Subject: Octopus robot kit for next year's range

Hello,

We sell science toys online and want a kit that children from eight build themselves: an octopus robot that walks on eight legs, with a head, lit eyes and two arms that can be posed. Using infrared, it should either follow a hand or find its way round obstacles. We expect to sell 100,000 a year as a mid-priced gift, so cost matters, but it must look and walk well.

Built, it should be no taller than 210 mm, no wider than 150 mm without the arms, and under 450 g with batteries. It should cross a metre of smooth table in 30 seconds and turn on the spot, to either side. The arms must stay where a child puts them. Children will grab a leg while it walks, and that must not break it. One button does everything, and one press must always stop it.

It runs on four AAA cells, 6 V, up to 10.5 mm across and 44.5 mm long. The battery compartment must meet IEC 62115.

Most of our returns are kits that arrive with bent battery contacts or lost springs, or that don't work once built because something was plugged in or inserted the wrong way round. Please design those out. The child should need a screwdriver and nothing else: no glue and no soldering.

The kit will be made by an injection moulder of small toys, who also packs it. He has no two-colour presses and won't build a tool with more than two slides.

Could you send us a proposal?

Kind regards

The designer's answer:

**What the legs have to carry**

I aim at 335 g with cells, which is 3.3 N, or 0.8 N a foot with four feet down. The weight hardly loads the plastic. The hard case is a child who stops a leg while the motor runs, and that case sizes gears, cranks and rods.

**Turning to either side**

One motor with a reversing clutch could walk ahead and turn while backing, but only to one side. A robot that follows a hand must turn both ways. So each side gets its own motor and a bank of four legs, and the robot steers like a tracked vehicle. With the cranks turning against each other, it turns on the spot.

**A foot that walks flat**

If each foot simply followed a crank of 7.5 mm throw, the body would drop 7.5 mm between steps. I use Jansen's linkage instead, whose toe runs nearly flat while it stands. The thigh's triangle has sides of 27.5, 21.5 and 19.5 mm, and the foot's 32.5, 23.5 and 18 mm. One crank between the hips, which lie 28 mm before and behind it, works a front and a rear leg that step in turn. A second throw at 180 degrees works the other pair. Two feet a side are then always down.

I estimate a step of 23 mm. At two steps a turn and 65 rpm, that gives 50 mm/s.

**Eight rods on each crankshaft**

Each throw carries four rods, 2 mm thick, on a pin 9 mm long. A one-piece crankshaft would need split rod eyes, which means more small pieces to lose. I build the crankshaft up instead: crank, rods, web, then the next crank, keyed by hexagons. A bare hexagon would also take the second throw 60 degrees off, so a rib on the web fits a single groove in the next crank and lets it on only at 180 degrees. The rod eyes stay closed. A 4.5 mm steel hexagon joins the output gear to the first crank. It lies between the floors of two blind sockets, so it can't creep into the rods' path.

**Motors between the legs**

The inner thighs leave 32.4 mm between them. A size 130 motor measures 34 mm from the back of its can to its shaft tip. Laid across, it would need a 37 mm box and a robot some 138 mm wide. The brief allows that, but the cans would fill the space in which the gears stand. So the motors stand upright, one behind the other, and reach up through the waist into the torso.

Each 8-tooth pinion turns a 28-tooth crown gear, followed by stages of 9 to 35, 10 to 33 and 8 to 23. The ratio is 3.5 × 3.89 × 3.3 × 2.88 = 129. With 88 % of the cells' voltage at the motor, the crank idles at 12,500 × 0.88 / 129 = 85 rpm.

At rated torque the crank gets 0.0007 × 129 × 0.6 = 0.054 N·m. Even if a bank had to pull half the robot's weight, it would need 1.65 N × 23 mm / π = 12 mN·m. The rest is left for friction in the pivots.

A spine between the gearbox halves holds both motors and carries the torso. Ribs beside and between the motors stiffen it.

If the two motors changed places, the robot would walk backward when it should go ahead. So the factory presses on their pinions, glues both motors to the spine's ribs and runs them once to check their places. The glue only has to last until the gearbox closes round their noses. The spine's rear screw hole lies 3 mm higher than the front one, so the torso closes only when the spine stands the right way round.

**When a child holds a leg**

The driver limits each motor to 0.5 A, or 1.6 mN·m. The crank then gives 0.0016 × 129 × 0.6 = 0.12 N·m, which puts 15 N on the last stage's teeth. Those are of module 0.7 and mesh over 4.6 mm, so the stress in the small gear, the weaker of the two, is 15 / (4.6 × 0.7 × 0.3) = 16 MPa.

A sudden stop also has to absorb the rotor's spin. I estimate 0.4 N·m, which gives 50 N and about 52 MPa, and 57 MPa in the narrower stage before it. Acetal yields at some 65 MPa, which is too little to spare over an estimate, so it isn't shown that the teeth hold. A slip clutch would remove this peak, but it adds pieces on each side and needs setting. I leave it out for now and test the stop. If a tooth gives way, its stage must become wider or the clutch go in.

**Four cells in the head**

Four cells in a row need 42 mm, and the torso is 32 mm high. The height limit would allow a taller torso, but its back is curved: at the ends of a cell laid across it, only 7 to 8 mm is left behind the spine, and cell, floor and door need 13.5 mm. That would put a box on the robot's back. The head is 62 mm high and 76 mm deep, so it takes the cells behind and the board in front. The price is a top-heavy robot.

The door has a captive M2 screw in a brass insert. Pole signs are moulded in, and guards beside each plus plate keep the flat end of a reversed cell away from it. Contacts are staked and springs soldered to them at the factory, so neither travels loose.

**The face**

The infrared pairs look through a smoked visor. Both pairs sit in one black hood that reaches from board to visor, with the bores of a pair 7.2 mm apart, so that light mirrored inside the visor doesn't cross. The button's skirt runs in a sleeve of the head, so a press at its edge still works the switch. Every press also clears a latch that puts the motor driver to sleep, whatever the controller is doing.

**Arms that stay put**

Plain plastic friction joints loosen as the plastic creeps. Each arm joint has an O-ring instead, squeezed from 1.5 to 1.2 mm. A 12 g arm held straight out needs about 0.012 × 9.81 × 41 mm = 5 mN·m at the shoulder. I expect some 45 mN·m from the ring, to be measured.

**Materials and tools**

At 100,000 a year every plastic piece is moulded. Shells are ABS, split so that both halves draw straight off their cores. Each colour is a piece of its own, as there is no two-colour press. The head front needs two slides, the upper arm's front half and the shoulder pivot one each. Rods and links are acetal, which slides well on ABS and nylon pins. Cranks are nylon. Shafts and hip axles are nickel-plated steel, and the contacts are stamped brass.

Motors, pinions, switch, connectors, O-rings, insert, captive screw and 57 tapping screws are bought.

**Wires and order of building**

Motors and contacts come with their wires attached. The cells' plug has two ways at 2.5 mm and the motors' plug four at 2 mm, and neither fits the other's socket. The motor wires run down inside the neck, and no wire crosses a moving joint.

The gearbox closes first, round the spine with its motors. Each bank then goes on from the inside outward: crank, two legs, web, leg frame, and the same again up to the side plate. Waist, pelvis, torso with arms, and head follow. For service, the ear covers come off to reach the plugs.

**Check against the brief**

- Height: met, about 185 mm. Width without arms: met, 132 mm.
- Mass: 335 g by estimate, to be weighed.
- A metre in 30 s: about 20 s by estimate, to be tested.
- Turning on the spot: the drive allows it; grip and control to be tested.
- Following and avoiding: to be tested.
- Arms stay put: to be tested.
- Held leg: the gear teeth hold at the current limit; rods and pins near a crank's dead centre, and the sudden stop, are to be tested. The 4.5 mm nylon hexagons, one between crank pin and web and one between web and next crank, are the first suspects. An outer leg's stop passes through both, and if nothing else helped to carry it, each would see 400 / (0.188 × 4.5³) = 23 MPa in shear. A hexagon of 3.5 mm would allow thinner crank pins and narrower rod eyes, but it would see 400 / (0.188 × 3.5³) = 50 MPa, which is too much for moist nylon. Even 23 MPa is close to what moist nylon bears in shear, so the stop is to be tested with moist cranks. If a hexagon twists, it must grow, and the crank pins and rod eyes with it.
- Lit eyes: provided by two LEDs behind a lens, brightness to be tested.
- One button for everything: there is no other control; its program is to be tested.
- One press stops it: provided by the latch, to be tested.
- Cells: met. Their axes lie at least 10.7 mm apart, and the 48.3 mm between the plates leaves the spring 3.8 mm beside the longest cell. IEC 62115: designed for, to be tested.
- Lost springs and swapped plugs: met. Plugs turned round: met, as both are keyed. Bent contacts: to be tested in the post.
- Other pieces put in wrongly: met for motors, spine and second throw. The motors come fixed in the spine with their pinions on, the spine fits only one way round in the torso, and the second throw goes on only at 180 degrees. The halves of thighs and feet can still be confused. They need moulded letters, and the thighs also a key that stops a wrong pair, as the shin pin does in the feet. Neither letters nor key are in the model yet.
- Built by children from eight: not shown, to be tried with them.
- Screwdriver only: no glue or soldering for the child, but the hexagons are press fits, and a child's push on them is to be tested.
- Slides and colours: met.
- Price: not costed.

Some weak spots stay open. The heavy head makes tipping likelier, so the angle at which the robot falls must be worked out before release; if it is too small, weight has to move down. The inner thighs pass the gearbox with 0.5 mm, less than their side play, so ramps on its edges turn them aside. The thigh and foot halves come in left and right hands that are easily confused. The shoulder's 6 mm peg would see 30 × 42 / 21 = 60 MPa if it alone took a 30 N tug at the elbow, which is too much for ABS. Collar and screw share that load, but how much they take is still to be calculated. If it isn't enough, the peg must be thicker. Either way it needs a test.

design.py (build123d, millimetres) builds the pieces and their assembly, and ends with product, the parts list, where each made piece names the folder of its shop programs. Its other words: bodies: what moves as one, the first standing still; joins: how the copies of a body hold; joints: a tree, each at 0 in the pose drawn; loops: pins that close a linkage; couples: gears, screws, belts and cables; cables: drawn only; order: each copy with the way it comes from, and how far; show: about six seconds of the product at work; yearly: how many are made in a year; spec: the ratings, loads, sizes and flows of such a product; drives: what moves each axis; balances: it walks, flies, swims or balances. Part 1 of 3:

FILE: design.py
"""Eight-legged infrared walking robot kit: two motors, two crankshafts and eight Jansen legs under a torso with posable arms."""

import math
from bisect import bisect
from functools import cache
from itertools import accumulate

from build123d import *


# Mouldings. Each is modelled with its mould opening along its own Z, the ear cover along X.
WALL = 1.5
DRAFT = 1
LONG_DRAFT = 0.6  # tall bosses and deep cores
PLAY = 0.2  # across a running pin, and between neighbours on a shaft
SEAT_PLAY = 0.1  # across a shaft that only lies in its seat
GRIP = 0.06  # across a pressed pin
LEAD = 0.3  # lead-in chamfers
STRAIGHT = 2.9  # the length of a pin or socket that grips, and has no draft
SLOPE = math.tan(math.radians(LONG_DRAFT))

# Tapping screws
SCREW_D, SCREW_PITCH, SCREW_HEAD = 2.3, 1.035, 4.4
PILOT_D, CLEAR_D, WELL_D = 1.8, 2.5, 5
WASHER_HEAD_D, ANKLE_HEAD_D = 8.5, 5
LEG_SCREW_D, LEG_SCREW_PITCH, LEG_SCREW_HEAD, LEG_PILOT_D, LEG_CLEAR_D, LEG_WELL_D = 1.7, 0.765, 3.2, 1.3, 1.9, 3.8

# Jansen linkage
CRANK_Z = 47
THROW = 7.5
HIP_Y, HIP_DROP = 28, 2  # hip axles, from the crank's axis
HIP_TO_TOP, HIP_TO_BROW, THIGH_L = 21.5, 19.5, 27.5  # the thigh's triangle
KNEE_TO_ANKLE, ANKLE_TO_TOE, FOOT_L = 18, 23.5, 32.5  # the foot's triangle
KNEE_LINK_L, ROCKER_L, UPPER_ROD_L, LOWER_ROD_L = 20, 20.5, 34.5, 37
INNER_LEG_X, OUTER_LEG_X = 25, 46
CRANK_ANGLE = {"left": -44, "right": 15}  # each bank's outer pin, seen from that side

# Legs
LINK_T, LINK_W, EYE_R = 2, 4.2, 3.3
LAYER = LINK_T + PLAY
LEG_PIN_D, LEG_PLAY = 3.4, 0.1  # the play across a leg's pins and axle
ROCKER_HUB_D, ROCKER_HUB_L = 5.4, 4.6  # keeps the foot in its track
PIN_SOCKET, LEG_SCREW_SEAT = 1, 2.2  # from the inside of a fork
HUB_HALF = 2 * LAYER - PLAY / 2  # half the length of a thigh's hub
BANK_HALF = 2 * LAYER + PLAY / 2  # half the length of a crank pin
THIGH_HALF, THIGH_ROUND, THIGH_WALL, THIGH_DRAFT = 8.2, 4.8, 1.6, 2
THIGH_BAND, THIGH_STEP = 2.9, 0.3  # the raised band along the seam
THIGH_LOBES = [(1.8, -1.3, 8, 33), (26.8, -1.3, 9.3, -18)]
THIGH_BOSS_D, THIGH_BOSS_H = 6.8, 8.8
THIGH_WEB_T = 1.6
THIGH_SLITS, THIGH_SLIT_W = [((15.2, -2.4), (17.5, -5)), ((18.2, -1.6), (20.7, -4))], 0.9
THIGH_CREASE_X, THIGH_CREASE_IN, THIGH_CREASE_W = (10, 30), 2.4, 0.7  # the crease along the outer shoulder
FOOT_ROWS = [(-7.6, -8.2, 8.2, -7, 7, 2.4, 0), (1, -8.2, 8.2, -7, 7, 2.4, 0), (6, -6.6, 7.4, -6.7, 6.7, 2.5, 0), (11, -3.5, 6.1, -6.1, 6.1, 2.7, 0),
             (17, -1.8, 5.3, -5.6, 5.6, 3, 0), (25, -1.7, 4.1, -5.2, 5.2, 3, 0), (34.9, -2.3, 2.5, -4.9, 4.9, 2.8, 0)]
FOOT_ENDS = dict(start=(8, "dome"), end=(3, "z"))
FOOT_ROOM_ROWS = [(-6.3, -6.9, 6.9, -5.7, 5.7, 2.4, 0), (1, -6.9, 6.9, -5.7, 5.7, 2.4, 0), (6, -4.9, 5.9, -5.4, 5.4, 2.5, 0), (11, -1.9, 4.7, -4.8, 4.8, 2.7, 0),
                  (17, -0.4, 3.9, -4.3, 4.3, 3, 0), (30, -0.6, 1.6, -3.5, 3.5, 3, 0)]
FOOT_ROOM_ENDS = dict(start=(6.7, "dome"), end=(1.6, "z"))
FOOT_BOSS_H = 7.5
SHIN_PIN, SHIN_PIN_D = (16, 2), 2

# Crankshafts
CRANK_PIN_D, CRANK_WEB_T, CRANK_HUB_D, CRANK_HUB_L, HEX_AF = 7.2, 2.5, 8.2, 4, 4.5
ROD_EYE_R, ROD_EYE_D = 5.3, 7.35
JOURNAL_D, GEAR_JOURNAL_D = 6, 7.4
STUB_AF, STUB_L = 4.5, 6
THROW_KEY_W, THROW_KEY_R = 1.2, 2.85  # the rib that lets the second throw on only at 180 degrees; it passes through the journal's bearing
CRANK_FLOOR = 0.6  # closes a crank's socket, so that the steel hexagon can't work out into the rods' path
HEX_IN = CRANK_HUB_L - CRANK_FLOOR - SEAT_PLAY  # how far a hexagon enters a crank

# Leg frame and side plate
AXLE_D, AXLE_L, AXLE_BOSS_D = 3, 116, 6.4
POST_Y = 22  # screw posts above and below the crank
POST_D, POST_END_X = 7.4, 42
FRAME_X, FRAME_T = (INNER_LEG_X + OUTER_LEG_X) / 2, 2.4
PLATE_X, PLATE_BOW, PLATE_RIM, PLATE_LOBE_R, PLATE_HOLLOW = 66, 115, 4, 6.5, 34
PLATE_BORDER, PLATE_RECESS = 2.6, 0.6
PLATE_BOSS_D, PLATE_HOLE_D = 8.4, 5.4

# Gearbox, from the crank's axis
MODULE, PINION_TEETH, CROWN_TEETH, BACKLASH = 0.5, 8, 28, 0.08
# Each spur stage is a small gear and its wheel, as (teeth, shift, module). The last is coarser and wider, to bear a leg that is stopped at speed.
CROWN_SMALL, SECOND_WHEEL = (9, 0.3, MODULE), (35, -0.3, MODULE)
SECOND_SMALL, THIRD_WHEEL = (10, 0.3, MODULE), (33, 0.2, MODULE)
THIRD_SMALL, OUTPUT_WHEEL = (8, 0.25, 0.7), (23, 0.25, 0.7)
STAGES = [wheel[0] / small[0] for small, wheel in ((CROWN_SMALL, SECOND_WHEEL), (SECOND_SMALL, THIRD_WHEEL), (THIRD_SMALL, OUTPUT_WHEEL))]
RATIO = CROWN_TEETH / PINION_TEETH * math.prod(STAGES)
CENTRES, OUTPUT_CENTRES = 11, 11.2
MOTOR_Y = 9
CROWN_RISE = math.sqrt(OUTPUT_CENTRES**2 - MOTOR_Y**2)
IDLER_RISE = CROWN_RISE + math.sqrt(CENTRES**2 - MOTOR_Y**2)
MOTOR_FACE = CROWN_RISE + 16
SHAFT_D, SHAFT_L, SHAFT_PLAY, SHAFT_BOSS_X, HEX_SHAFT_L = 2, 32, 0.1, 17.4, 8.5
GEAR_T, SMALL_GEAR_T, THIRD_SMALL_T, OUTPUT_GEAR_T = 2, 4.2, 5, 4.6
CROWN_TIP_X, CROWN_ROOT_X, CROWN_BACK_X, CROWN_END_X = 1.65, 2.75, 4.2, 8.4
SECOND_GEAR_X, THIRD_GEAR_X, OUTPUT_GEAR_X = 4.55, 6.9, 9.25
GEAR_FLOAT = 0.1
THRUST_POST, THRUST_POST_D, CROWN_FLOAT = (-11.2, CROWN_RISE + 6.2), 2.6, 0.05  # backs the crown gear behind its mesh
CRADLE_W, CRADLE_T, CRADLE_PLAY = 8.2, 1.5, 0.05  # round a motor's nose
BOX_HALF, BOX_Y, BOX_TOP, BOX_BOTTOM, BOX_ROUND = 15.7, 23, 26.5, -11, 4
BOX_RAMP_L, BOX_RAMP_H = 2, 1.2  # on the front and rear edges, where the inner thighs' bosses swing in beside the wall
LUG_HALF, LUG_Y, LUG_TOP, LUG_BOTTOM = 10, 32.5, 2.5, -8
BOX_SCREW_Y, BOX_SCREW_RISES, BOX_SCREW_SEAT = 16.6, (-4.4, 18.4), 2.8
SPIGOT_D = 4.2
SPINE_T, SPINE_Y, SPINE_FOOT_Y = 2.4, 19.6, 21.2
SPINE_RIB_T, SPINE_RIB_HALF = 2, 6
MOTOR_D, MOTOR_FLATS, MOTOR_L, MOTOR_CAP, MOTOR_BOSS_D, MOTOR_BOSS_H, MOTOR_SHAFT_L, MOTOR_TAB_X, MOTOR_TAB_L = 20.1, 15.1, 25, 5, 6.1, 1.6, 9, 6.6, 3  # size 130
MOTOR_RPM, MOTOR_TORQUE, MOTOR_PEAK, EFFICIENCY = 12500, 0.0007, 0.0016, 0.6  # the peak is what the driver's limit of 0.5 A gives
SUPPLY_SHARE = 0.88  # of the cells' 6 V, after diode, fuse and bridge
PINION_L, PINION_FROM = 5, 4.6

# Waist, pelvis and torso
BODY_Y = 3
WAIST_Z, BELT_Z, TORSO_Z, TORSO_TOP = CRANK_Z + BOX_TOP, 81, 86.5, 118.4
WAIST_R = 23
BELT_X, BELT_Y, BELT_N = 34.4, 30.2, 2.15
SHIELD = [(0, 65), (4.6, 66.4), (7.4, 71), (9.8, 75.6), (14.5, 79.2), (24, BELT_Z)]
BELLY_FOOT, BELLY_TOP, BELLY_H, BELLY_BOW, BELLY_T, BELLY_PEG = 11, 8.3, 5.7, 42, 2, (0, -25.2)
PEG_D = 2.4
TORSO_ROWS = [(TORSO_Z - 2, -29.2, 29.2, -33.2, 33.2, 2.15, 0), (93, -30, 30, -33.7, 33.7, 2.2, 0), (103, -30, 29, -34.2, 34.2, 2.25, 0),
              (111, -29.8, 26.5, -34.4, 34.4, 2.35, 0), (TORSO_TOP + 1, -29, 22, -34, 34, 2.5, 0)]
TORSO_SCREW_Y, TORSO_SCREW_Z = 15, 103
TORSO_SCREW_STEP = 3  # the rear screw lies higher, so that the spine fits only one way round
NECK_R, NECK_BORE_R, NECK_FLANGE_R, NECK_FLANGE_Z, NECK_KEY = 9, 7.4, 11, 120.6, 3

# Arms. In each joint an O-ring, squeezed by a fifth between pin and bore, holds the pose
RING_CORD, RING_ROOM, RING_GROOVE_W = 1.5, 1.2, 2
BIG_RING_D, SMALL_RING_D = 6, 4
SHOULDER_X, SHOULDER_Y, SHOULDER_Z = 45.5, 0.5, 111
SOCKET_IN_X, SOCKET_OUT_X, COLLAR_D, COLLAR_T = 29.5, 34.5, 11.5, 3.5
BALL_R, DISC_R, DISC_T = 9.7, 10.3, 4.2
UPPER_ARM_L, UPPER_ARM_END, ARM_SCREW_X = 31, 25, 18
UPPER_ARM = [(6.6, 7.1), (10.3, 8.1), (16, 7.2), (21.5, 5.7), (UPPER_ARM_END, 4.4)]
ELBOW_R, ELBOW_HALF, TONGUE_R, TONGUE_T, TONGUE_NECK = 5.2, 5.4, 4.6, 4, 5.2
FOREARM = [(5.6, 4.3), (8, 5.9), (14, 8.2), (23, 10.6), (34.5, 12.3)]
FOREARM_L, CUFF_R, CUFF_DEPTH, FOREARM_SCREW_X = 39.5, 9, 2.2, 24
FOREARM_PANEL = [(13, 2.8, 1.4, 0), (13, -2.8, 1.4, 0), (31, -6.6, 1.4, 0), (31, 6.6, 1.4, 0)]
CUFF_WALL, CLAW_FLANGE_D, CLAW_BASE_T = 2.2, 7.8, 2.8
FINGER = [(2, 2.2, 6.4, 5.4), (7, 2.8, 7.1, 6.3), (12, 2.6, 6.6, 6), (14.5, 2.2, 4.6, 4.6)]  # along the claw, inner face, outer face, half width
LIFT_RANGE, BEND_RANGE = {"left": [-24, 119], "right": [-40, 136]}, (-100, 102)
ARM_POSE = {"left": dict(swing=-2, lift=52, bend=90, roll=90), "right": dict(swing=6, lift=35, bend=97, roll=90)}

# Head, from its middle: X to its left, Y up, Z forward
HEAD_Y, HEAD_Z = 5.5, 149.5
HEAD_SECTIONS = [(0, 31, 37.8, 4), (15, 30.4, 36.9, 3.7), (24, 29.4, 35.4, 3.35), (31.5, 27.9, 33.4, 2.95), (38, 26.2, 31.2, 2.6)]  # x, half height, half depth, fullness
SEAM_X, SEAM_GAP = 30.5, 0.15
HEAD_WALL, FACE_WALL, PANEL_T = 1.8, 3.2, 1.4
EAR_SECTIONS = [(29.6, 28.4, 34.1, 3.05), (32, 27.3, 32.8, 2.95), (34.2, 24.8, 30, 2.95), (36.2, 20.3, 24.6, 3.2)]
EAR_PANEL = [(35.4, 20.6, 24.9, 3.4), (37.2, 19.7, 23.9, 3.5), (38.2, 18.3, 22.5, 3.6), (38.8, 16, 20.2, 3.7)]
EAR_HOLE_Z, EAR_HOLE_D = 10.3, 3.6
EAR_POST_X, EAR_POST_T, EAR_TUBE_D = 28.5, 3.4, 6
EAR_LINE_HALF, EAR_LINE_FROM, EAR_LINE_TO, GROOVE = 13.5, 6.5, -17, 0.4
VISOR_MID, VISOR_SIDE, VISOR_GAP = 25.1, 20.1, 0.1
VISOR_PEGS = [(x, y) for x in (-25.5, 25.5) for y in (-10, 10)]
VISOR_PAD_Z, VISOR_STAKE_D, VISOR_STAKE_H = 29.8, 3.8, 0.7
EYE_X, EYE_Y, EYE_W, EYE_H, EYE_BARS = 13.6, 2.2, 9.2, 17.6, 4
LENS_Z, LENS_T, LENS_LEG_X, LENS_PEGS = 32, 1.2, 8.4, [(-4.5, EYE_Y), (4.5, EYE_Y)]
BUTTON_Y, BUTTON_D, BUTTON_RING_D, BUTTON_TOP, BUTTON_TRAVEL = 16, 10.4, 12.6, 37.6, 0.25
SKIRT_D, SKIRT_TOP, SKIRT_RIM, SKIRT_PLAY, BUTTON_FLOAT, BUTTON_EAR_W, BUTTON_EAR_T = 11.6, 31.8, 24.9, 0.15, 0.2, 2, 1  # the button's guide
SENSOR_X, SENSOR_Y, SENSOR_PITCH, HOOD_W, HOOD_BORE = 10.2, -14.5, 7.2, 6.6, 4
CAP_W, CAP_L, CAP_BACK, CAP_H, CAP_ROUND, CAP_DOME, CAP_SEAT_R, CAP_DISH_D = 32, 36, 3, 4.2, 4, 85, 185, 13
HOOK_X, HOOK_T, HOOK_W, HOOK_REACH = 8, 1.4, 5, 3
BOARD_Z, BOARD_T, BOARD_W, BOARD_H, BOARD_CORNER = 24, 1.2, 36, 42, 2
BOARD_SCREWS = [(-12, 16.5), (12, 16.5), (0, -10)]
CELL_SOCKET, CELL_POLES = (-13.2, -6.4), (-1.25, 1.25)  # JST XH
MOTOR_SOCKET, MOTOR_POLES = (12.2, -6.4), (-3, -1, 1, 3)  # JST PH
SWITCH_H, SWITCH_LEGS = 5, (6.5, 4.5)
HEAD_SCREW_X, HEAD_SCREW_SEAT = 21.8, -2.6

# Battery bay for four AAA cells (IEC LR03) in the back of the head
CELL_D, CELL_L, LARGEST_CELL_D = 10.3, 44.3, 10.5
CELL_YS = (19.2, 8.5, -8.5, -19.2)
CONTACT_T, CONTACT_W, CONTACT_H, CONTACT_FOOT, CONTACT_BEND_R, CONTACT_PEG_D, CONTACT_PEG_IN = 0.3, 6, 9, 6.5, 0.4, 2, 4
CONTACT_NOTCH = 1.4  # into a double contact's foot, between its two plates
CONTACT_HOLE_D, STAKE_D, STAKE_H = 2.15, 3.2, 0.55
SPRING_D, SPRING_WIRE, SPRING_FREE, SPRING_FITTED = 5.5, 0.5, 7, 4
BAY_X, BAY_Y, BAY_FLOOR = (CELL_L + SPRING_FITTED) / 2 + CONTACT_T, 24.7, -16.5
SADDLE_X, SADDLE_H, TAG_W, TAG_L = 11, 1, 2.4, 4.5
GUARD_PROUD, GUARD_T, GUARD_H = 0.6, 1.1, 8.5  # a plus pole's nub, 0.8 high at least, reaches between the guards; a flat minus pole doesn't
SIGN_X, SIGN_L, SIGN_W, SIGN_H = 6.5, 4, 1, 0.4
CELL_Z = BAY_FLOOR - SADDLE_H - CELL_D / 2
DOOR_X, DOOR_Y, DOOR_LEDGE_Z, DOOR_LEDGE_R, DOOR_POST_Z, DOOR_POST_D = 25.1, 25.3, -31.2, 54, -30, 6
# The door's M2 screw is captive: its thread is run once through a hole smaller than itself, in which its waist then lies.
DOOR_SCREW_D, DOOR_SCREW_PITCH, DOOR_SCREW_L, DOOR_THREAD_L, DOOR_WAIST_D, DOOR_HOLE_D, INSERT_D, INSERT_L = 2, 0.4, 8, 3, 1.45, 1.7, 3, 4
DOOR_SEAT = DOOR_POST_Z - DOOR_THREAD_L - PLAY
BAY_WALL = 1.6


def meet(p, r, q, s, side):
    """The point that lies r from p and s from q, to the left (1) or right (-1) of the line from p to q."""
    p, q = Vector(p), Vector(q)
    span, way = (q - p).length, (q - p).normalized()
    along = (r * r - s * s + span * span) / (2 * span)
    return p + way * along + Vector(-way.Y, way.X) * side * math.sqrt(r * r - along * along)


def lobed(lobes, inset=0.0):
    """A face round lobes (x, y, radius, link), anticlockwise; link is the radius of the tangent arc to the next lobe: above 0 it bulges, below 0 it is hollow, 0 is straight."""
    runs = []
    for (x, y, r, link), (u, v, s, _) in zip(lobes, lobes[1:] + lobes[:1]):
        p, q = Vector(x, y), Vector(u, v)
        if link:
            sign = math.copysign(1, link)
            centre = meet(p, abs(link - r), q, abs(link - s), sign)
            out, into = (p - centre).normalized() * sign, (q - centre).normalized() * sign
            edge = Edge.make_three_point_arc(p + out * (r - inset), centre + (out + into).normalized() * (link - inset), q + into * (s - inset))
        else:
            way, lean = (q - p).normalized(), (r - s) / (q - p).length
            out = into = way * lean + Vector(way.Y, -way.X) * math.sqrt(1 - lean * lean)
            edge = Edge.make_line(p + out * (r - inset), q + into * (s - inset))
        runs.append((edge, out, into, q, s - inset))
    edges = []
    for (edge, _, into, centre, r), (after, out, *_) in zip(runs, runs[1:] + runs[:1]):
        turn = (math.atan2(out.Y, out.X) - math.atan2(into.Y, into.X)) % math.tau
        edges += [edge, Edge.make_three_point_arc(edge @ 1, centre + into.rotate(Axis.Z, math.degrees(turn / 2)) * r, after @ 0)]
    return Face(Wire(edges))


def panel(x0, x1, y0, y1, r, inset=0.0):
    """A rectangle with round corners."""
    return lobed([(x1 - r, y0 + r, r, 0), (x1 - r, y1 - r, r, 0), (x0 + r, y1 - r, r, 0), (x0 + r, y0 + r, r, 0)], inset)


def flat(*points):
    return Face(Wire.make_polygon(points))


def slab(face, z0, z1, draft=0.0):
    """The face laid at z0 and drawn to z1; with draft it narrows on the way."""
    face, way = Pos(0, 0, z0) * face, Vector(0, 0, z1 - z0)
    if not draft:
        return Solid.extrude(face, way)
    return Solid.extrude_taper(face if face.normal_at().dot(way) > 0 else -face, way, draft)


def brick(x0, x1, y0, y1, z0, z1):
    return slab(flat((x0, y0), (x1, y0), (x1, y1), (x0, y1)), z0, z1)


def turned(profile, at=(0, 0)):
    """The profile (radius, z) revolved about Z through at."""
    return Pos(at[0], at[1]) * Solid.revolve(flat(*[(r, 0, z) for r, z in profile]), 360, Axis.Z)


def boss(d, root, end, at=(0, 0), draft=DRAFT):
    """A drafted round boss, or the core of a hole, d across at its free end."""
    return turned([(0, root), (d / 2 + abs(end - root) * math.tan(math.radians(draft)), root), (d / 2, end), (0, end)], at)


def peg(d, root, end, at=(0, 0)):
    """A pin with a lead-in at its end; it is straight over its last few millimetres, and drafted from there to its root."""
    way, rest = math.copysign(1, end - root), abs(end - root) - STRAIGHT
    taper = [(d / 2 + rest * SLOPE, root), (d / 2, end - way * STRAIGHT)] if rest > 0.1 else [(d / 2, root)]
    return turned([(0, root), *taper, (d / 2, end - way * LEAD), (d / 2 - LEAD, end), (0, end)], at)


def pin(d, root, end, at=(0, 0)):
    """A straight pin with a lead-in at its end."""
    return turned([(0, root), (d / 2, root), (d / 2, end - math.copysign(LEAD, end - root)), (d / 2 - LEAD, end), (0, end)], at)


def eye(d, z0, z1, at=(0, 0)):
    """A straight hole from z0 up to z1, with a lead-in at both ends."""
    return turned([(0, z0), (d / 2 + LEAD, z0), (d / 2, z0 + LEAD), (d / 2, z1 - LEAD), (d / 2 + LEAD, z1), (0, z1)], at)


def spigot(half, at):
    """A drafted pilot on a screw boss, which passes from half above Z = 0 to half below it."""
    r = SPIGOT_D / 2
    return turned([(0, half), (r, half), (r - 0.04, LEAD - half), (r - LEAD, -half), (0, -half)], at)


def bore(d, mouth, end, at=(0, 0)):
    """A hole with a lead-in at its mouth; it is straight for a few millimetres, and drafted from there to its end."""
    way, rest = math.copysign(1, end - mouth), abs(end - mouth) - STRAIGHT
    taper = [(d / 2, mouth + way * STRAIGHT), (d / 2 - rest * SLOPE, end)] if rest > 0.1 else [(d / 2, end)]
    return turned([(0, mouth), (d / 2 + LEAD, mouth), (d / 2, mouth + way * LEAD), *taper, (0, end)], at)


def bearing(d, mouth, end, at=(0, 0), waist=None):
    """A through hole that is d across at its waist, or else at its end, and opens by the draft from there to a lead-in at its mouth."""
    way, waist = math.copysign(1, end - mouth), end if waist is None else waist
    r = lambda z: d / 2 + abs(z - waist) * SLOPE
    return turned([(0, mouth), (r(mouth) + LEAD, mouth), (r(mouth + way * LEAD), mouth + way * LEAD), *[(r(z), z) for z in dict.fromkeys((waist, end))], (0, end)], at)


def screw_way(seat, outside, through, at, well=WELL_D, clear=CLEAR_D):
    """A well from the outside down to a screw's seat, and the clearance hole beyond."""
    wide = well / 2 + abs(outside - seat) * SLOPE
    return turned([(0, outside), (wide, outside), (well / 2, seat), (clear / 2, seat), (clear / 2, through), (0, through)], at)


def hexagon(af, root, end, at=(0, 0), lead=-LEAD):
    """A hexagon with its corners on X, and a lead-in at its end: inward on a stub, outward in a socket."""
    ring = lambda a, z: Wire.make_polygon([Vector(at[0], at[1], z) + Vector(a / math.sqrt(3), 0).rotate(Axis.Z, 60 * k) for k in range(6)])
    return Solid.make_loft([ring(af, root), ring(af, end - math.copysign(lead, end - root)), ring(af + 2 * lead, end)], ruled=True)


def wedge(x0, x1, reach=60):
    """All between two faces across X that lean together by the draft on both sides of Z = 0."""
    lean = reach * SLOPE
    outline = [(x0, 0), (x0 + lean, -reach), (x1 - lean, -reach), (x1, 0), (x1 - lean, reach), (x0 + lean, reach)]
    return Solid.extrude(flat(*[(x, -reach, z) for x, z in outline]), (0, 2 * reach, 0))


def lathed(edges, arc=360):
    """An outline in XY above the X axis, closed down to that axis and revolved about it; 180 degrees give the half above Z = 0."""
    a, b = edges[0] @ 0, edges[-1] @ 1
    corners = [b, *([Vector(b.X, 0)] if b.Y > 1e-6 else []), *([Vector(a.X, 0)] if a.Y > 1e-6 else []), a]
    return Solid.revolve(Face(Wire([*edges, *(Edge.make_line(p, q) for p, q in zip(corners, corners[1:]))])), arc, Axis.X)


def lines(*points):
    return [Edge.make_line(p, q) for p, q in zip(points, points[1:])]


def curve(points):
    return Edge.make_spline([Vector(p) for p in points])


def gear(teeth, shift, module):
    """Involute teeth at 20 degrees with round roots, the first on X; each flank is one arc"""
    pitch, pressure = module * teeth / 2, math.radians(20)
    base, tip, foot, root = pitch * math.cos(pressure), *(pitch + module * (shift + height) for height in (0.95, -0.95, -1.25))
    roll = lambda a: math.tan(a) - a
    half = lambda r: (math.pi / 2 + 2 * shift * math.tan(pressure) - BACKLASH / module) / teeth + roll(pressure) - roll(math.acos(min(base / r, 1)))
    spot = lambda r, k, side: Vector(r, 0).rotate(Axis.Z, 360 * k / teeth + side * math.degrees(half(r)))
    edges = []
    for k in range(teeth):
        edges += [Edge.make_three_point_arc(*(spot(r, k, -1) for r in (foot, (foot + tip) / 2, tip))), Edge.make_line(spot(tip, k, -1), spot(tip, k, 1)),
                  Edge.make_three_point_arc(*(spot(r, k, 1) for r in (tip, (foot + tip) / 2, foot))),
                  Edge.make_three_point_arc(spot(foot, k, 1), spot(root, k + 0.5, 0), spot(foot, k + 1, -1))]
    return Face(Wire(edges))


def section(x, y0, y1, z0, z1, n, mid, slope, side):
    """The outline across X at x: y0 to y1 wide at height mid, z0 to z1 high. n: 2 an ellipse, 4 nearly square. Both halves lean in from mid by slope; side keeps one of them."""
    y, half, edges = (y0 + y1) / 2, (y1 - y0) / 2, []
    for high in (z1 - mid, z0 - mid):
        lean = min(slope * abs(high), 0.6 * half)
        turns = [k * math.pi / 200 for k in range(201)]
        rise = [abs(math.sin(t)) ** (2 / n) if 0 < k < 200 else 0 for k, t in enumerate(turns)]
        fine = [(y + (half - lean * r) * math.copysign(abs(math.cos(t)) ** (2 / n), math.cos(t)), mid + high * r) for t, r in zip(turns, rise)]
        run = [0, *accumulate(math.dist(a, b) for a, b in zip(fine, fine[1:]))]
        spots = [(bisect(run, s := run[-1] * k / 12) - 1, s) for k in range(1, 12)]
        points = [fine[0], *([a + (b - a) * (s - run[i]) / (run[i + 1] - run[i]) for a, b in zip(fine[i], fine[i + 1])] for i, s in spots), fine[-1]]
        ways = [Vector(0, -lean, way * high).normalized() * (run[-1] / 12) for way in (1, -1)]
        edges.append(Edge.make_spline([Vector(x, *p) for p in points], ways, parameters=list(range(13)), scale=False))
    return Wire([edges[side < 0], Edge.make_line((x, y0, mid), (x, y1, mid))] if side else edges)


def rounded(row, depth, how):
    """Rows that close the end row over depth: a "dome", or a barrel about "z"."""
    x, y0, y1, z0, z1, n, mid = row
    y, out = (y0 + y1) / 2, []
    for f in (0.12, 0.2, 0.3, 0.4, 0.5, 0.6, 0.7, 0.8, 0.87, 0.93, 0.97, 0.99, 1):
        fz = f if how == "dome" else 0.45 + 0.55 * f
        out.append((x + depth * (1 - math.sqrt(1 - f * f)), y + (y0 - y) * f, y + (y1 - y) * f, mid + (z0 - mid) * fz, mid + (z1 - mid) * fz, n, mid))
    return out


def even(rows, count):
    """Rows at even steps, on curves that pass through the given ones and never overshoot them."""
    steps = [math.hypot(b[0] - a[0], max(abs(v - u) for u, v in zip(a[1:5], b[1:5]))) for a, b in zip(rows, rows[1:])]
    rates = [[(v - u) / h for u, v in zip(a, b)] for a, b, h in zip(rows, rows[1:], steps)]
    slopes = [rates[0], *([2 * p * q / (p + q) if p * q > 0 else 0 for p, q in zip(a, b)] for a, b in zip(rates, rates[1:])), rates[-1]]
    out = []
    for i in range(count):
        s, k = i * sum(steps) / (count - 1), 0
        while k < len(steps) - 1 and s > steps[k]:
            s, k = s - steps[k], k + 1
        t, h = s / steps[k], steps[k]
        out.append([(1 + 2 * t) * (1 - t) ** 2 * a + t * (1 - t) ** 2 * h * p + t * t * (3 - 2 * t) * b + t * t * (t - 1) * h * q
                    for a, b, p, q in zip(rows[k], rows[k + 1], slopes[k], slopes[k + 1])])
    return out


def body(rows, wall=(0, 0), start=None, end=None, side=0, past=0, draft=1.5):
    """A smooth solid along X through rows (x, y0, y1, z0, z1, n, mid), less wall across Y and Z. start, end: (depth, how) closes that end.
    side: 1 or -1 gives only what lies above or below mid, and past lets that half reach beyond mid."""
    rows = [(x, y0 + wall[0], y1 - wall[0], z0 + wall[1], z1 - wall[1], n, mid - side * past) for x, y0, y1, z0, z1, n, mid in rows]
    if start:
        rows = rounded(rows[0], *start) + rows[1:]
    if end:
        rows = rows[:-1] + rounded(rows[-1], -end[0], end[1])[::-1]
    rows = even(rows, 24 if start else 9)
    return Solid.make_loft([section(*row, math.tan(math.radians(draft)), side) for row in rows])


def centred(sections):
    """Rows from sections (x, half size across Y, half size across Z, fullness)."""
    return [(x, -y, y, -z, z, n, 0) for x, y, z, n in sections]


def cut(*tools):
    add(list(tools), mode=Mode.SUBTRACT)


# ---------------------------------------------------------------- legs
# A thigh has its origin on the upper rod's pin and X toward the knee link's; a foot has its origin on the knee and X toward the toe.
# "Outer" halves face away from the robot's middle and carry the pins; "inner" halves take the screws. B is the mirror image of A.
THIGH_HIP = tuple(meet((0, 0), HIP_TO_TOP, (THIGH_L, 0), HIP_TO_BROW, 1))[:2]
FOOT_ANKLE = tuple(meet((0, 0), KNEE_TO_ANKLE, (FOOT_L, 0), ANKLE_TO_TOE, 1))[:2]
FORK = LINK_T / 2 + PLAY  # half the gap for a knee link
WIDE_FORK = LAYER + PLAY / 2  # and for an upper rod
ANKLE_PIN_END = 3.5 * LAYER
THIGH_PIVOTS, KNEE_PIVOT = [((0, 0), WIDE_FORK), ((THIGH_L, 0), FORK)], ((0, 0), FORK)


@cache
def thigh_body(inset):
    with BuildPart() as shell:
        add(slab(lobed(THIGH_LOBES, inset), 0, THIGH_HALF - inset, THIGH_DRAFT))
        fillet(shell.edges().group_by(Axis.Z)[-1], THIGH_ROUND - inset)
    return shell.part


def thigh_slots():
    """Where the upper rod and the knee link swing through the shell's wall."""
    return [slab(flat((-2.6, -1.5), (2.6, -1.5), (5.2, 10), (-9.2, 10)), -1, WIDE_FORK),
            slab(flat((THIGH_L - 2.6, -3.6), (THIGH_L + 11, -5), (THIGH_L + 11, 11), (THIGH_L - 2.6, 11)), -1, FORK)]


def pivot_half(at, gap, top, inner):
    """One side of a forked pivot: a boss with either the hollow pin, or the pin's socket and the well for its screw."""
    r, widest = THIGH_BOSS_D / 2, top - 2
    add(turned([(0, gap), (r, gap), (r + (widest - gap) * SLOPE, widest), (r, top), (0, top)], at))
    if inner:
        cut(bore(LEG_PIN_D + SEAT_PLAY, gap, gap + PIN_SOCKET, at), screw_way(gap + LEG_SCREW_SEAT, top + 1, gap, at, LEG_WELL_D, LEG_CLEAR_D))
    else:
        add(pin(LEG_PIN_D, gap, -gap - PIN_SOCKET, at))
        cut(bore(LEG_PILOT_D, -gap - PIN_SOCKET, widest - 1, at))


@cache
def thigh_marks():
    """The two slanted slits in a thigh's cheek, and the crease along its shoulder."""
    slits = [slab(lobed([(*end, THIGH_SLIT_W / 2, 0) for end in ends]), THIGH_BAND, THIGH_HALF + 1) for ends in THIGH_SLITS]
    crease = (lobed(THIGH_LOBES, THIGH_CREASE_IN) - lobed(THIGH_LOBES, THIGH_CREASE_IN + THIGH_CREASE_W)) & panel(*THIGH_CREASE_X, -15, -3, 1)
    return [mark - thigh_body(THIGH_STEP + 0.3) for mark in (*slits, slab(crease.face(), THIGH_BAND, THIGH_HALF + 1))]


@cache
def thigh_half(inner, mirrored):
    with BuildPart() as half:
        add(thigh_body(THIGH_STEP))
        add(slab(lobed(THIGH_LOBES), 0, THIGH_BAND, THIGH_DRAFT))
        cut(*thigh_marks())
        add(slab(lobed([(9, 1, 2.5, 0), (20.5, 1, 2.5, 0), (*THIGH_HIP, EYE_R - 0.3, 0)]), 0, THIGH_WEB_T))  # web to the hip
        add(boss(AXLE_BOSS_D, 0, HUB_HALF, THIGH_HIP))
        cut(thigh_body(THIGH_WALL), *thigh_slots(), bearing(AXLE_D + LEG_PLAY, HUB_HALF, 0, THIGH_HIP))
        for at, gap in THIGH_PIVOTS:
            pivot_half(at, gap, THIGH_BOSS_H, inner)
        if mirrored:
            mirror(about=Plane.XY, mode=Mode.REPLACE)
    return half.part


def make_thigh_outer_a():
    return thigh_half(False, False)


def make_thigh_inner_a():
    return thigh_half(True, True)


def make_thigh_outer_b():
    return thigh_half(False, True)


def make_thigh_inner_b():
    return thigh_half(True, False)


def foot_slot():
    return slab(flat((3.8, -3.8), (3.8, 11), (-11, 11), (-11, -9), (1, -9)), -1, FORK)


@cache
def foot_blank():
    with BuildPart() as half:
        add(body(FOOT_ROWS, side=1, **FOOT_ENDS))
        add(slab(lobed([(7.5, 3, 1.5, 0), (21, 2.2, 1, 0), (*FOOT_ANKLE, EYE_R, 0)]), 0, LAYER - PLAY / 2))  # fin to the ankle
        cut(body(FOOT_ROOM_ROWS, side=1, past=0.5, **FOOT_ROOM_ENDS), foot_slot(), bore(LEG_PIN_D + LEG_PLAY, LAYER - PLAY / 2, 0, FOOT_ANKLE))
        add(slab(panel(SHIN_PIN[0] - 2.1, SHIN_PIN[0] + 2.1, -3, 7, 0.5), 0, 7, -DRAFT) & body(FOOT_ROWS, (0.6, 0.6), side=1, **FOOT_ENDS))  # bridge for the shin pin
    return half.part


@cache
def foot_half(inner, mirrored):
    with BuildPart() as half:
        add(foot_blank())
        pivot_half(*KNEE_PIVOT, FOOT_BOSS_H, inner)
        if not inner:
            add(peg(SHIN_PIN_D, 0, -STRAIGHT, SHIN_PIN))
        else:
            cut(bore(SHIN_PIN_D + SEAT_PLAY, 0, 3.5, SHIN_PIN))
        if mirrored:
            mirror(about=Plane.XY, mode=Mode.REPLACE)
    return half.part


def make_foot_outer_a():
    return foot_half(False, False)


def make_foot_inner_a():
    return foot_half(True, True)


def make_foot_outer_b():
    return foot_half(False, True)


def make_foot_inner_b():
    return foot_half(True, False)


def link_blank(length, first_r):
    """A flat link about Z = 0, with its first eye on the origin."""
    with BuildPart() as link:
        with BuildSketch():
            Circle(first_r)
            with Locations((length, 0)):
                Circle(EYE_R)
            Rectangle(length, LINK_W, align=(Align.MIN, Align.CENTER))
        extrude(amount=LINK_T / 2, both=True)
        fillet([e for e in link.edges().filter_by(Axis.Z) if abs(abs(e.center().Y) - LINK_W / 2) < 0.01], 3)
    return link.part


def make_knee_link():
    with BuildPart() as link:
        add(link_blank(KNEE_LINK_L, EYE_R))
        cut(*[eye(LEG_PIN_D + LEG_PLAY, -LINK_T / 2, LINK_T / 2, (x, 0)) for x in (0, KNEE_LINK_L)])
    return link.part


def make_rocker():
    ankle, hub_end = (ROCKER_L, 0), ROCKER_HUB_L - LINK_T / 2
    with BuildPart() as link:
        add(link_blank(ROCKER_L, EYE_R))
        add(boss(ROCKER_HUB_D, 0, hub_end))
        add(pin(LEG_PIN_D, -LINK_T / 2, -ANKLE_PIN_END, ankle))  # through the lower rod and the foot's fin
        cut(eye(AXLE_D + LEG_PLAY, -LINK_T / 2, hub_end), boss(2.2, LINK_T, 0, ankle))
        cut(bore(LEG_PILOT_D, -ANKLE_PIN_END, -LINK_T / 2, ankle))  # for the screw that keeps them on
    return link.part


def make_upper_rod():
    top, boss_end = (UPPER_ROD_L, 0), -LINK_T / 2 - LAYER
    with BuildPart() as link:
        add(link_blank(UPPER_ROD_L, ROD_EYE_R))
        add(boss(2 * EYE_R - 0.6, 0, boss_end, top))  # fills the thigh's fork
        cut(eye(ROD_EYE_D, -LINK_T / 2, LINK_T / 2), eye(LEG_PIN_D + LEG_PLAY, boss_end, LINK_T / 2, top))
    return link.part


def make_lower_rod():
    with BuildPart() as link:
        add(link_blank(LOWER_ROD_L, ROD_EYE_R))
        cut(eye(ROD_EYE_D, -LINK_T / 2, LINK_T / 2), eye(LEG_PIN_D + LEG_PLAY, -LINK_T / 2, LINK_T / 2, (LOWER_ROD_L, 0)))
    return link.part


# ---------------------------------------------------------------- crankshafts, frames and gearbox
# These stand in the left bank's frame: origin on the crank's axis in the robot's middle, X to the rear, Y up, Z to the left.
# The right bank is the left one turned half round.
HIPS = FRONT_HIP, REAR_HIP = (-HIP_Y, -HIP_DROP), (HIP_Y, -HIP_DROP)
POSTS = TOP_POST, BOTTOM_POST = (0, POST_Y), (0, -POST_Y)
SHAFTS = CROWN_AXIS, IDLER_AXIS, THIRD_AXIS = (-MOTOR_Y, CROWN_RISE), (0, IDLER_RISE), (MOTOR_Y, CROWN_RISE)
ROCKER_SIDE = BANK_HALF + ROCKER_HUB_L + PLAY  # from a leg's plane to the face beyond its rocker's hub
WEB_LOBES = [(0, 0, 4.5, 0), (THROW, 0, 5.1, 0)]
JOURNAL_END = OUTER_LEG_X - INNER_LEG_X - 2 * BANK_HALF - CRANK_HUB_L
POST_SEAT = POST_END_X + WALL


def make_crank():
    with BuildPart() as crank:
        add(slab(lobed(WEB_LOBES), -CRANK_WEB_T, 0))
        add(boss(CRANK_HUB_D, 0, -CRANK_HUB_L))
        add(peg(CRANK_PIN_D - 0.1, 0, 2 * BANK_HALF, (THROW, 0)))
        cut(hexagon(HEX_AF - GRIP, -CRANK_FLOOR, -CRANK_HUB_L, lead=LEAD), hexagon(STUB_AF - GRIP, 2.4, 2 * BANK_HALF, (THROW, 0), LEAD))
        cut(boss(3.4, -CRANK_WEB_T - 1, 1, (THROW, 0)))
        cut(brick(-(THROW_KEY_W + PLAY) / 2, (THROW_KEY_W + PLAY) / 2, -THROW_KEY_R - PLAY / 2, 0, -CRANK_HUB_L - 1, -CRANK_FLOOR))  # groove for the web's rib
    return crank.part


def make_crank_web():
    with BuildPart() as web:
        add(slab(lobed(WEB_LOBES), 0, CRANK_WEB_T))
        add(hexagon(STUB_AF, 0, -STUB_L, (THROW, 0)))  # into the crank pin
        add(peg(JOURNAL_D - 0.04, CRANK_WEB_T, JOURNAL_END))
        add(hexagon(HEX_AF, JOURNAL_END, JOURNAL_END + HEX_IN))  # into the next crank
        add(brick(-THROW_KEY_W / 2, THROW_KEY_W / 2, 0, THROW_KEY_R, JOURNAL_END - LEAD, JOURNAL_END + HEX_IN))  # meets that crank's groove only when the throws stand at 180 degrees
        cut(boss(2.6, -1, JOURNAL_END - 2))
    return web.part


def diamond(r, hollow):
    return [(*at, r, -hollow) for at in (REAR_HIP, TOP_POST, FRONT_HIP, BOTTOM_POST)]


def axle_seat(mouth, end, at):
    return boss(AXLE_D + SEAT_PLAY, mouth, end, at, LONG_DRAFT)


def make_leg_frame():
    inside, outside = FRAME_X - FRAME_T / 2, FRAME_X + FRAME_T / 2
    seat = INNER_LEG_X + BANK_HALF + CRANK_WEB_T + PLAY, INNER_LEG_X + BANK_HALF + JOURNAL_END - PLAY
    ends = [(INNER_LEG_X + ROCKER_SIDE, OUTER_LEG_X - BANK_HALF), (INNER_LEG_X + BANK_HALF, OUTER_LEG_X - ROCKER_SIDE)]
    with BuildPart() as frame:
        add(slab(lobed(diamond(4.6, 90)), inside, outside))
        for at, (near, far) in zip(HIPS, ends):
            add([boss(AXLE_BOSS_D, FRAME_X, near, at), boss(AXLE_BOSS_D, FRAME_X, far, at)])
            cut(axle_seat(near, FRAME_X, at), axle_seat(far, FRAME_X, at))
        add([boss(9.4, FRAME_X, end) for end in seat])
        add([boss(POST_D, FRAME_X, POST_END_X, at) for at in POSTS])
        add(boss(POST_D, FRAME_X, inside - 3, BOTTOM_POST))
        cut(bearing(JOURNAL_D + PLAY, *seat, waist=FRAME_X))
        cut(bearing(CLEAR_D, POST_END_X, inside, TOP_POST, FRAME_X), bearing(PILOT_D - 0.1, POST_END_X, inside - 1, BOTTOM_POST, FRAME_X), boss(4, inside - 3, inside - 1, BOTTOM_POST))
    return frame.part


def bow(depth):
    """All that lies deeper than this under the side plate's bowed face."""
    return Solid.make_cylinder(PLATE_BOW - depth, 120, Plane((0, -60, PLATE_X - PLATE_BOW), x_dir=(0, 0, -1), z_dir=(0, 1, 0)))


def plate_body(inset=0.0):
    return slab(lobed(diamond(PLATE_LOBE_R, PLATE_HOLLOW), inset), PLATE_X - 11, PLATE_X + 1, DRAFT) & bow(inset)


def make_side_plate():
    hip_face = PLATE_X - HIP_Y**2 / (2 * PLATE_BOW)
    with BuildPart() as plate:
        add(plate_body())
        fillet(plate.faces().sort_by(Axis.Z)[-1].edges(), 1.2)
        cut(slab(lobed(diamond(PLATE_LOBE_R, PLATE_HOLLOW), PLATE_BORDER), PLATE_X - 9, PLATE_X + 1) - bow(PLATE_RECESS))
        cut(plate_body(WALL + PLATE_RECESS), bow(PLATE_RIM))
        for at, end in zip(HIPS, (OUTER_LEG_X + BANK_HALF + LAYER, OUTER_LEG_X + BANK_HALF)):
            add((boss(PLATE_BOSS_D + 1.6, PLATE_X, end + 6, at) & bow(0.1)).fuse(boss(PLATE_BOSS_D, end + 6, end, at)))
            cut(axle_seat(end, AXLE_L / 2 + PLAY, at), boss(PLATE_HOLE_D, PLATE_X, hip_face - 3, at))
        cut(bore(ROCKER_HUB_D + 2 * PLAY, OUTER_LEG_X + BANK_HALF + LAYER, OUTER_LEG_X + ROCKER_SIDE, FRONT_HIP))  # room for a rocker's hub
        for at in POSTS:
            add(boss(POST_D, PLATE_X - 1, POST_END_X, at, LONG_DRAFT))
            add((boss(PLATE_BOSS_D + 1.6, PLATE_X, PLATE_X - 3, at) & bow(0.1)))
            cut(screw_way(POST_SEAT, PLATE_X + 1, POST_END_X - 1, at))
        end = OUTER_LEG_X + BANK_HALF + CRANK_WEB_T + PLAY
        add(boss(9.2, PLATE_X - 1, end))  # the crankshaft's outer bearing
        cut(boss(JOURNAL_D + PLAY, end, PLATE_X - WALL - PLATE_RECESS - 0.2, draft=LONG_DRAFT))
    return plate.part


def gearbox_body(inset=0.0):
    with BuildPart() as box:
        add(slab(panel(-BOX_Y, BOX_Y, BOX_BOTTOM, BOX_TOP, BOX_ROUND, inset), 0, BOX_HALF - inset, LONG_DRAFT))
        add(slab(panel(-LUG_Y, LUG_Y, LUG_BOTTOM, LUG_TOP, 2.5, inset), 0, LUG_HALF - inset, DRAFT))  # carries the axles
    return box.part


def motor_room(y0, y1):
    """Round both motors and the spine, along Y."""
    with BuildSketch() as room:
        with Locations((-MOTOR_Y, 0), (MOTOR_Y, 0)):
            Circle((MOTOR_D + SEAT_PLAY) / 2)
        Rectangle(2 * MOTOR_Y + MOTOR_FLATS + PLAY, 2 * MOTOR_D, mode=Mode.INTERSECT)
        Rectangle(2 * SPINE_Y + PLAY, 2 * SPINE_RIB_HALF + SEAT_PLAY)
    return Solid.extrude(Plane.XZ.offset(-y0) * room.sketch.face(), (0, y1 - y0, 0))


def gearbox_mouth():
    return motor_room(BOX_TOP - WALL - 1, BOX_TOP + 1)


def make_gearbox_half():
    inside = BOX_HALF - WALL
    gear_ends = [inside, SECOND_GEAR_X + GEAR_T + SMALL_GEAR_T + GEAR_FLOAT, THIRD_GEAR_X + GEAR_T + THIRD_SMALL_T + GEAR_FLOAT]
    with BuildPart() as half:
        add(gearbox_body())
        cut(gearbox_body(WALL), gearbox_mouth())
        for side in (1, -1):  # ramps that turn aside a thigh which leans in on its play
            ramp = flat(*[(side * x, BOX_BOTTOM, z) for x, z in ((BOX_Y - BOX_RAMP_L, BOX_HALF), (BOX_Y, BOX_HALF), (BOX_Y, BOX_HALF - BOX_RAMP_H))])
            cut(Solid.extrude(ramp, (0, BOX_TOP - BOX_BOTTOM, 0)))
        for at, end in zip(HIPS, (INNER_LEG_X - BANK_HALF, INNER_LEG_X - ROCKER_SIDE)):
            add(boss(AXLE_BOSS_D, LUG_HALF - 1, end, at))
            cut(axle_seat(end, LUG_HALF, at), bore(AXLE_D + SEAT_PLAY, LUG_HALF - WALL, LUG_HALF, at))
        post_end = FRAME_X - FRAME_T / 2
        add(boss(POST_D, inside + 0.5, post_end, TOP_POST, LONG_DRAFT))
        cut(boss(4.4, inside - 1, post_end - 9.5, TOP_POST), bore(PILOT_D, post_end, post_end - 8.2, TOP_POST))
        for at, end in zip(SHAFTS, gear_ends):  # seats of the gear shafts
            add([boss(3.8, inside + 0.5, end, at), boss(4.8, inside + 0.5, SHAFT_BOSS_X, at)])
            cut(bearing(SHAFT_D + SEAT_PLAY / 2, end, SHAFT_L / 2 + 0.1, at))
        add(boss(THRUST_POST_D, inside + 0.5, CROWN_BACK_X + CROWN_FLOAT, THRUST_POST))
        for x in (-MOTOR_Y, MOTOR_Y):  # the two halves' cradles close round each motor's nose
            add(slab(panel(x - CRADLE_W / 2, x + CRADLE_W / 2, MOTOR_FACE - 0.1 - CRADLE_T, MOTOR_FACE - 0.1, 0.4), inside + 0.5, SPINE_T / 2 + SEAT_PLAY, LONG_DRAFT))
            cut(Solid.make_cylinder((MOTOR_BOSS_D + CRADLE_PLAY) / 2, 2 * CRADLE_T, Plane((x, MOTOR_FACE, 0), z_dir=(0, -1, 0))))
        ends = OUTPUT_GEAR_X + OUTPUT_GEAR_T + GEAR_FLOAT, INNER_LEG_X - BANK_HALF - CRANK_HUB_L - PLAY
        add([boss(GEAR_JOURNAL_D + 2 * WALL, inside + 0.5, end) for end in ends])  # the crankshaft's inner bearing
        cut(bore(GEAR_JOURNAL_D + 0.15, *ends))
        for y in BOX_SCREW_RISES:  # a screw's head lies at the front, its thread at the rear
            head, thread = (-BOX_SCREW_Y, y), (BOX_SCREW_Y, y)
            add([boss(WELL_D + 2.2, inside + 0.5, SPINE_T / 2, head, LONG_DRAFT), boss(SPIGOT_D + 0.8, inside + 0.5, SPINE_T / 2, thread, LONG_DRAFT), spigot(SPINE_T / 2, thread)])
            cut(screw_way(BOX_SCREW_SEAT, BOX_HALF + 1, 0, head), bore(PILOT_D, -SPINE_T / 2, 9, thread))
    return half.part


def make_spine():  # the gearbox's middle wall, which holds the motors and carries the torso
    screws = TORSO_SCREW_Z - CRANK_Z
    flats, slot, back = (MOTOR_FLATS + PLAY) / 2, 3.3, MOTOR_FACE + MOTOR_L + PLAY / 2
    with BuildPart() as spine:
        with BuildSketch():
            add([panel(-SPINE_FOOT_Y, SPINE_FOOT_Y, BOX_BOTTOM + WALL + 0.8, BOX_TOP - WALL - 0.4, 2.5), panel(-SPINE_Y, SPINE_Y, 0, screws + 8, 4)])
            for x in (-MOTOR_Y, MOTOR_Y):
                add([panel(x - flats, x + flats, MOTOR_FACE, back, 0.7), panel(x - slot, x + slot, CROWN_RISE + 5.6, back + MOTOR_TAB_L + PLAY, 1)], mode=Mode.SUBTRACT)
            with Locations(*[(x, y) for x in (-BOX_SCREW_Y, BOX_SCREW_Y) for y in BOX_SCREW_RISES], (-TORSO_SCREW_Y, screws), (TORSO_SCREW_Y, screws + TORSO_SCREW_STEP)):
                Circle((SPIGOT_D + SEAT_PLAY) / 2, mode=Mode.SUBTRACT)
        extrude(amount=SPINE_T / 2, both=True)
        for side in (1, -1):
            for x in (SPINE_RIB_T / 2 - SPINE_Y, 0, SPINE_Y - SPINE_RIB_T / 2):  # ribs beside and between the motors, from inside the gearbox to the torso's bosses
                add(slab(panel(x - SPINE_RIB_T / 2, x + SPINE_RIB_T / 2, MOTOR_FACE, screws - 4 + TORSO_SCREW_STEP * (x > 0), 0.5), side * SPINE_T / 2, side * SPINE_RIB_HALF, DRAFT))
            add([boss(4.4, 0, side * (SECOND_GEAR_X - GEAR_FLOAT), IDLER_AXIS), boss(2.4, 0, side * (THIRD_GEAR_X - GEAR_FLOAT), (side * MOTOR_Y, CROWN_RISE - 3.4)),
                 boss(3, 0, side * (OUTPUT_GEAR_X - GEAR_FLOAT))])  # the gears' end stops
        cut(*[bearing(SHAFT_D + SEAT_PLAY / 2, z, -z, at, 0) for at, z in zip(SHAFTS, (SPINE_T / 2, SECOND_GEAR_X - GEAR_FLOAT, SPINE_T / 2))])
    return spine.part

def make_crown_gear():
    inner, outer, hub = 6.7, 8, SPINE_T / 2 + GEAR_FLOAT
    flank = lambda r, root: Wire.make_polygon([(r, -root / 2, CROWN_ROOT_X), (r, root / 2, CROWN_ROOT_X), (r, 0.21, CROWN_TIP_X), (r, -0.21, CROWN_TIP_X)])
    tooth = Solid.make_loft([flank(inner, 1.08), flank(outer - 0.1, 1.4)], ruled=True)
    with BuildPart() as crown:
        add(boss(2 * outer, CROWN_ROOT_X, CROWN_BACK_X, draft=0))
        with PolarLocations(0, CROWN_TEETH):
            add(tooth)
        add(boss(4.4, CROWN_ROOT_X, hub))
        add(slab(gear(*CROWN_SMALL), CROWN_BACK_X, CROWN_END_X))
        cut(bearing(SHAFT_D + SHAFT_PLAY, hub, CROWN_END_X, waist=(CROWN_ROOT_X + CROWN_BACK_X) / 2))
    return crown.part


def two_gears(wheel, small, small_t):
    with BuildPart() as both:
        add(slab(gear(*wheel), 0, GEAR_T))
        add(slab(gear(*small), GEAR_T, GEAR_T + small_t))
        cut(bearing(SHAFT_D + SHAFT_PLAY, 0, GEAR_T + small_t, waist=LEAD + 0.1))
    return both.part


def make_compound_gear():
    return two_gears(SECOND_WHEEL, SECOND_SMALL, SMALL_GEAR_T)


def make_third_gear():
    return two_gears(THIRD_WHEEL, THIRD_SMALL, THIRD_SMALL_T)


def make_output_gear():
    end, web = INNER_LEG_X - BANK_HALF - CRANK_HUB_L - OUTPUT_GEAR_X, OUTPUT_GEAR_T - GEAR_T
    with BuildPart() as wheel:
        add(slab(gear(*OUTPUT_WHEEL), 0, OUTPUT_GEAR_T))
        add(peg(GEAR_JOURNAL_D, OUTPUT_GEAR_T, end))
        cut(turned([(3.9, 0), (5.6, 0), (5.5, web), (4, web)]))  # cored between hub and rim
        cut(hexagon(HEX_AF - GRIP, end + HEX_IN - HEX_SHAFT_L, end, lead=LEAD))
    return wheel.part


def steel_rod(d, length):
    with BuildPart() as rod:
        Cylinder(d / 2, length)
        chamfer(rod.edges().filter_by(GeomType.CIRCLE), LEAD)
    return rod.part


def make_axle():
    return steel_rod(AXLE_D, AXLE_L)


def make_gear_shaft():
    return steel_rod(SHAFT_D, SHAFT_L)


def make_hexagon_shaft():
    with BuildPart() as shaft:
        with BuildSketch():
            RegularPolygon(HEX_AF / 2, 6, major_radius=False)
        extrude(amount=HEX_SHAFT_L)
    return shaft.part


# ---------------------------------------------------------------- waist, pelvis and torso
# Waist, pelvis and belly insert stand upright on the body's axis. The torso halves have X up, Y forward and Z to the left.
def oval(z, x, y, n=BELT_N):
    """A level outline at height z, x and y from the middle."""
    return Wire(Plane((0, 0, 0), x_dir=(0, 0, 1), z_dir=(1, 0, 0)) * section(z, -y, y, -x, x, n, 0, 0, 0))


def waist_body(inset=0.0):
    rim, top = WALL + 0.3, TORSO_Z - WALL + inset
    neck = [Pos(0, -BODY_Y) * oval(z, r - inset, r - inset, 2) for z, r in ((WAIST_Z + inset, WAIST_R), (BELT_Z - 4 + inset * 0.8, WAIST_R + 0.4))]
    dish = [oval(z, BELT_X - less - inset, BELT_Y - less - inset) for z, less in ((BELT_Z - 0.6 + inset * 0.8, rim + 0.2), (top, rim))]
    return Solid.make_loft(neck + dish, ruled=True)


def motor_way(z0, z1):
    """Lets motors and spine through a level wall."""
    return Plane((0, -BODY_Y, 0), x_dir=(0, 1, 0), z_dir=(1, 0, 0)) * motor_room(z0, z1)


def make_waist():
    with BuildPart() as waist:
        add(waist_body())
        cut(waist_body(WALL), motor_way(WAIST_Z - 1, WAIST_Z + WALL + 0.5))
    return waist.part


def pelvis_body(inset=0.0):
    low = SHIELD[0][1] - 2 - inset
    flare = (TORSO_Z - low) * math.tan(math.radians(DRAFT))
    edge = [(TORSO_Z - 1, 0), (TORSO_Z - 0.3, 0.3), (TORSO_Z, 1)] if not inset else [(TORSO_Z - inset, 0)]
    return Solid.make_loft([oval(z, BELT_X - inset - less, BELT_Y - inset - less) for z, less in [(low, -flare), *edge]], ruled=True)


def below_pelvis():
    """All under the band, but for the shield at the front."""
    far, low = BELT_X + 5, SHIELD[0][1] - 10
    points = [(-x, 0, z) for x, z in SHIELD[:0:-1]] + [(x, 0, z) for x, z in SHIELD]
    shield = Edge.make_spline([Vector(p) for p in points], [(1, 0, 0), (1, 0, 0)])
    front = Face(Wire([shield, *lines(points[-1], (far, 0, BELT_Z), (far, 0, low), (-far, 0, low), (-far, 0, BELT_Z), points[0])]))
    return [Solid.extrude(front, (0, -far, 0)), brick(-far, far, -1, far, low, BELT_Z)]


def make_pelvis():
    with BuildPart() as pelvis:
        add(pelvis_body())
        cut(pelvis_body(WALL), *below_pelvis())
        cut(motor_way(TORSO_Z - 3, TORSO_Z + 1))
        cut(bore(PEG_D + SEAT_PLAY, TORSO_Z, TORSO_Z - 2, BELLY_PEG))
    return pelvis.part


def belly_outline(gap):
    """Through the torso's front, from inside to outside."""
    foot, top = BELLY_FOOT + gap, BELLY_TOP + gap
    high = TORSO_Z + BELLY_H + gap
    face = flat((-foot, 0, TORSO_Z - gap), (foot, 0, TORSO_Z - gap), (top, 0, high), (0, 0, high + top * SLOPE), (-top, 0, high))
    return Pos(0, -20) * Solid.extrude(face, (0, -15, 0))


def make_belly_insert():
    front = TORSO_ROWS[1][2] - 0.2
    with BuildPart() as belly:
        add(turned([(BELLY_BOW - BELLY_T - 0.2, TORSO_Z), (BELLY_BOW, TORSO_Z), (BELLY_BOW - 0.1, TORSO_Z + BELLY_H + 1), (BELLY_BOW - BELLY_T, TORSO_Z + BELLY_H + 1)], (0, BELLY_BOW - front)))
        add(belly_outline(0), mode=Mode.INTERSECT)
        add(slab(panel(-4, 4, 1 - front, BELLY_PEG[1] + 2, 1), TORSO_Z, TORSO_Z + WALL))
        add(peg(PEG_D, TORSO_Z, TORSO_Z - WALL - LEAD, BELLY_PEG))
    return belly.part


TORSO_FRAME = Plane((0, BODY_Y, 0), x_dir=(0, 0, 1), z_dir=(1, 0, 0)).location
TORSO_SCREWS = [(TORSO_SCREW_Z + TORSO_SCREW_STEP, BODY_Y - TORSO_SCREW_Y), (TORSO_SCREW_Z, BODY_Y + TORSO_SCREW_Y)]  # rear, front
SHOULDER_SOCKET = (SHOULDER_Z, BODY_Y - SHOULDER_Y)
NECK_AXIS = Pos(0, BODY_Y - HEAD_Y)


@cache
def torso_body(inset=0.0):
    """The left half's outside, or what lies inset inside it."""
    return body(TORSO_ROWS, (inset, inset), side=1, past=bool(inset)) & wedge(TORSO_Z - inset, TORSO_TOP - inset)


def neck_bore(more=0.0):
    return NECK_AXIS * lathed(lines((TORSO_TOP - WALL - 1, NECK_BORE_R + more), (NECK_FLANGE_Z + 3, NECK_BORE_R + more)))


def belly_notch():
    return Plane((0, 0, 0), x_dir=(0, 0, 1), z_dir=(1, 0, 0)).location.inverse() * belly_outline(PLAY / 2)
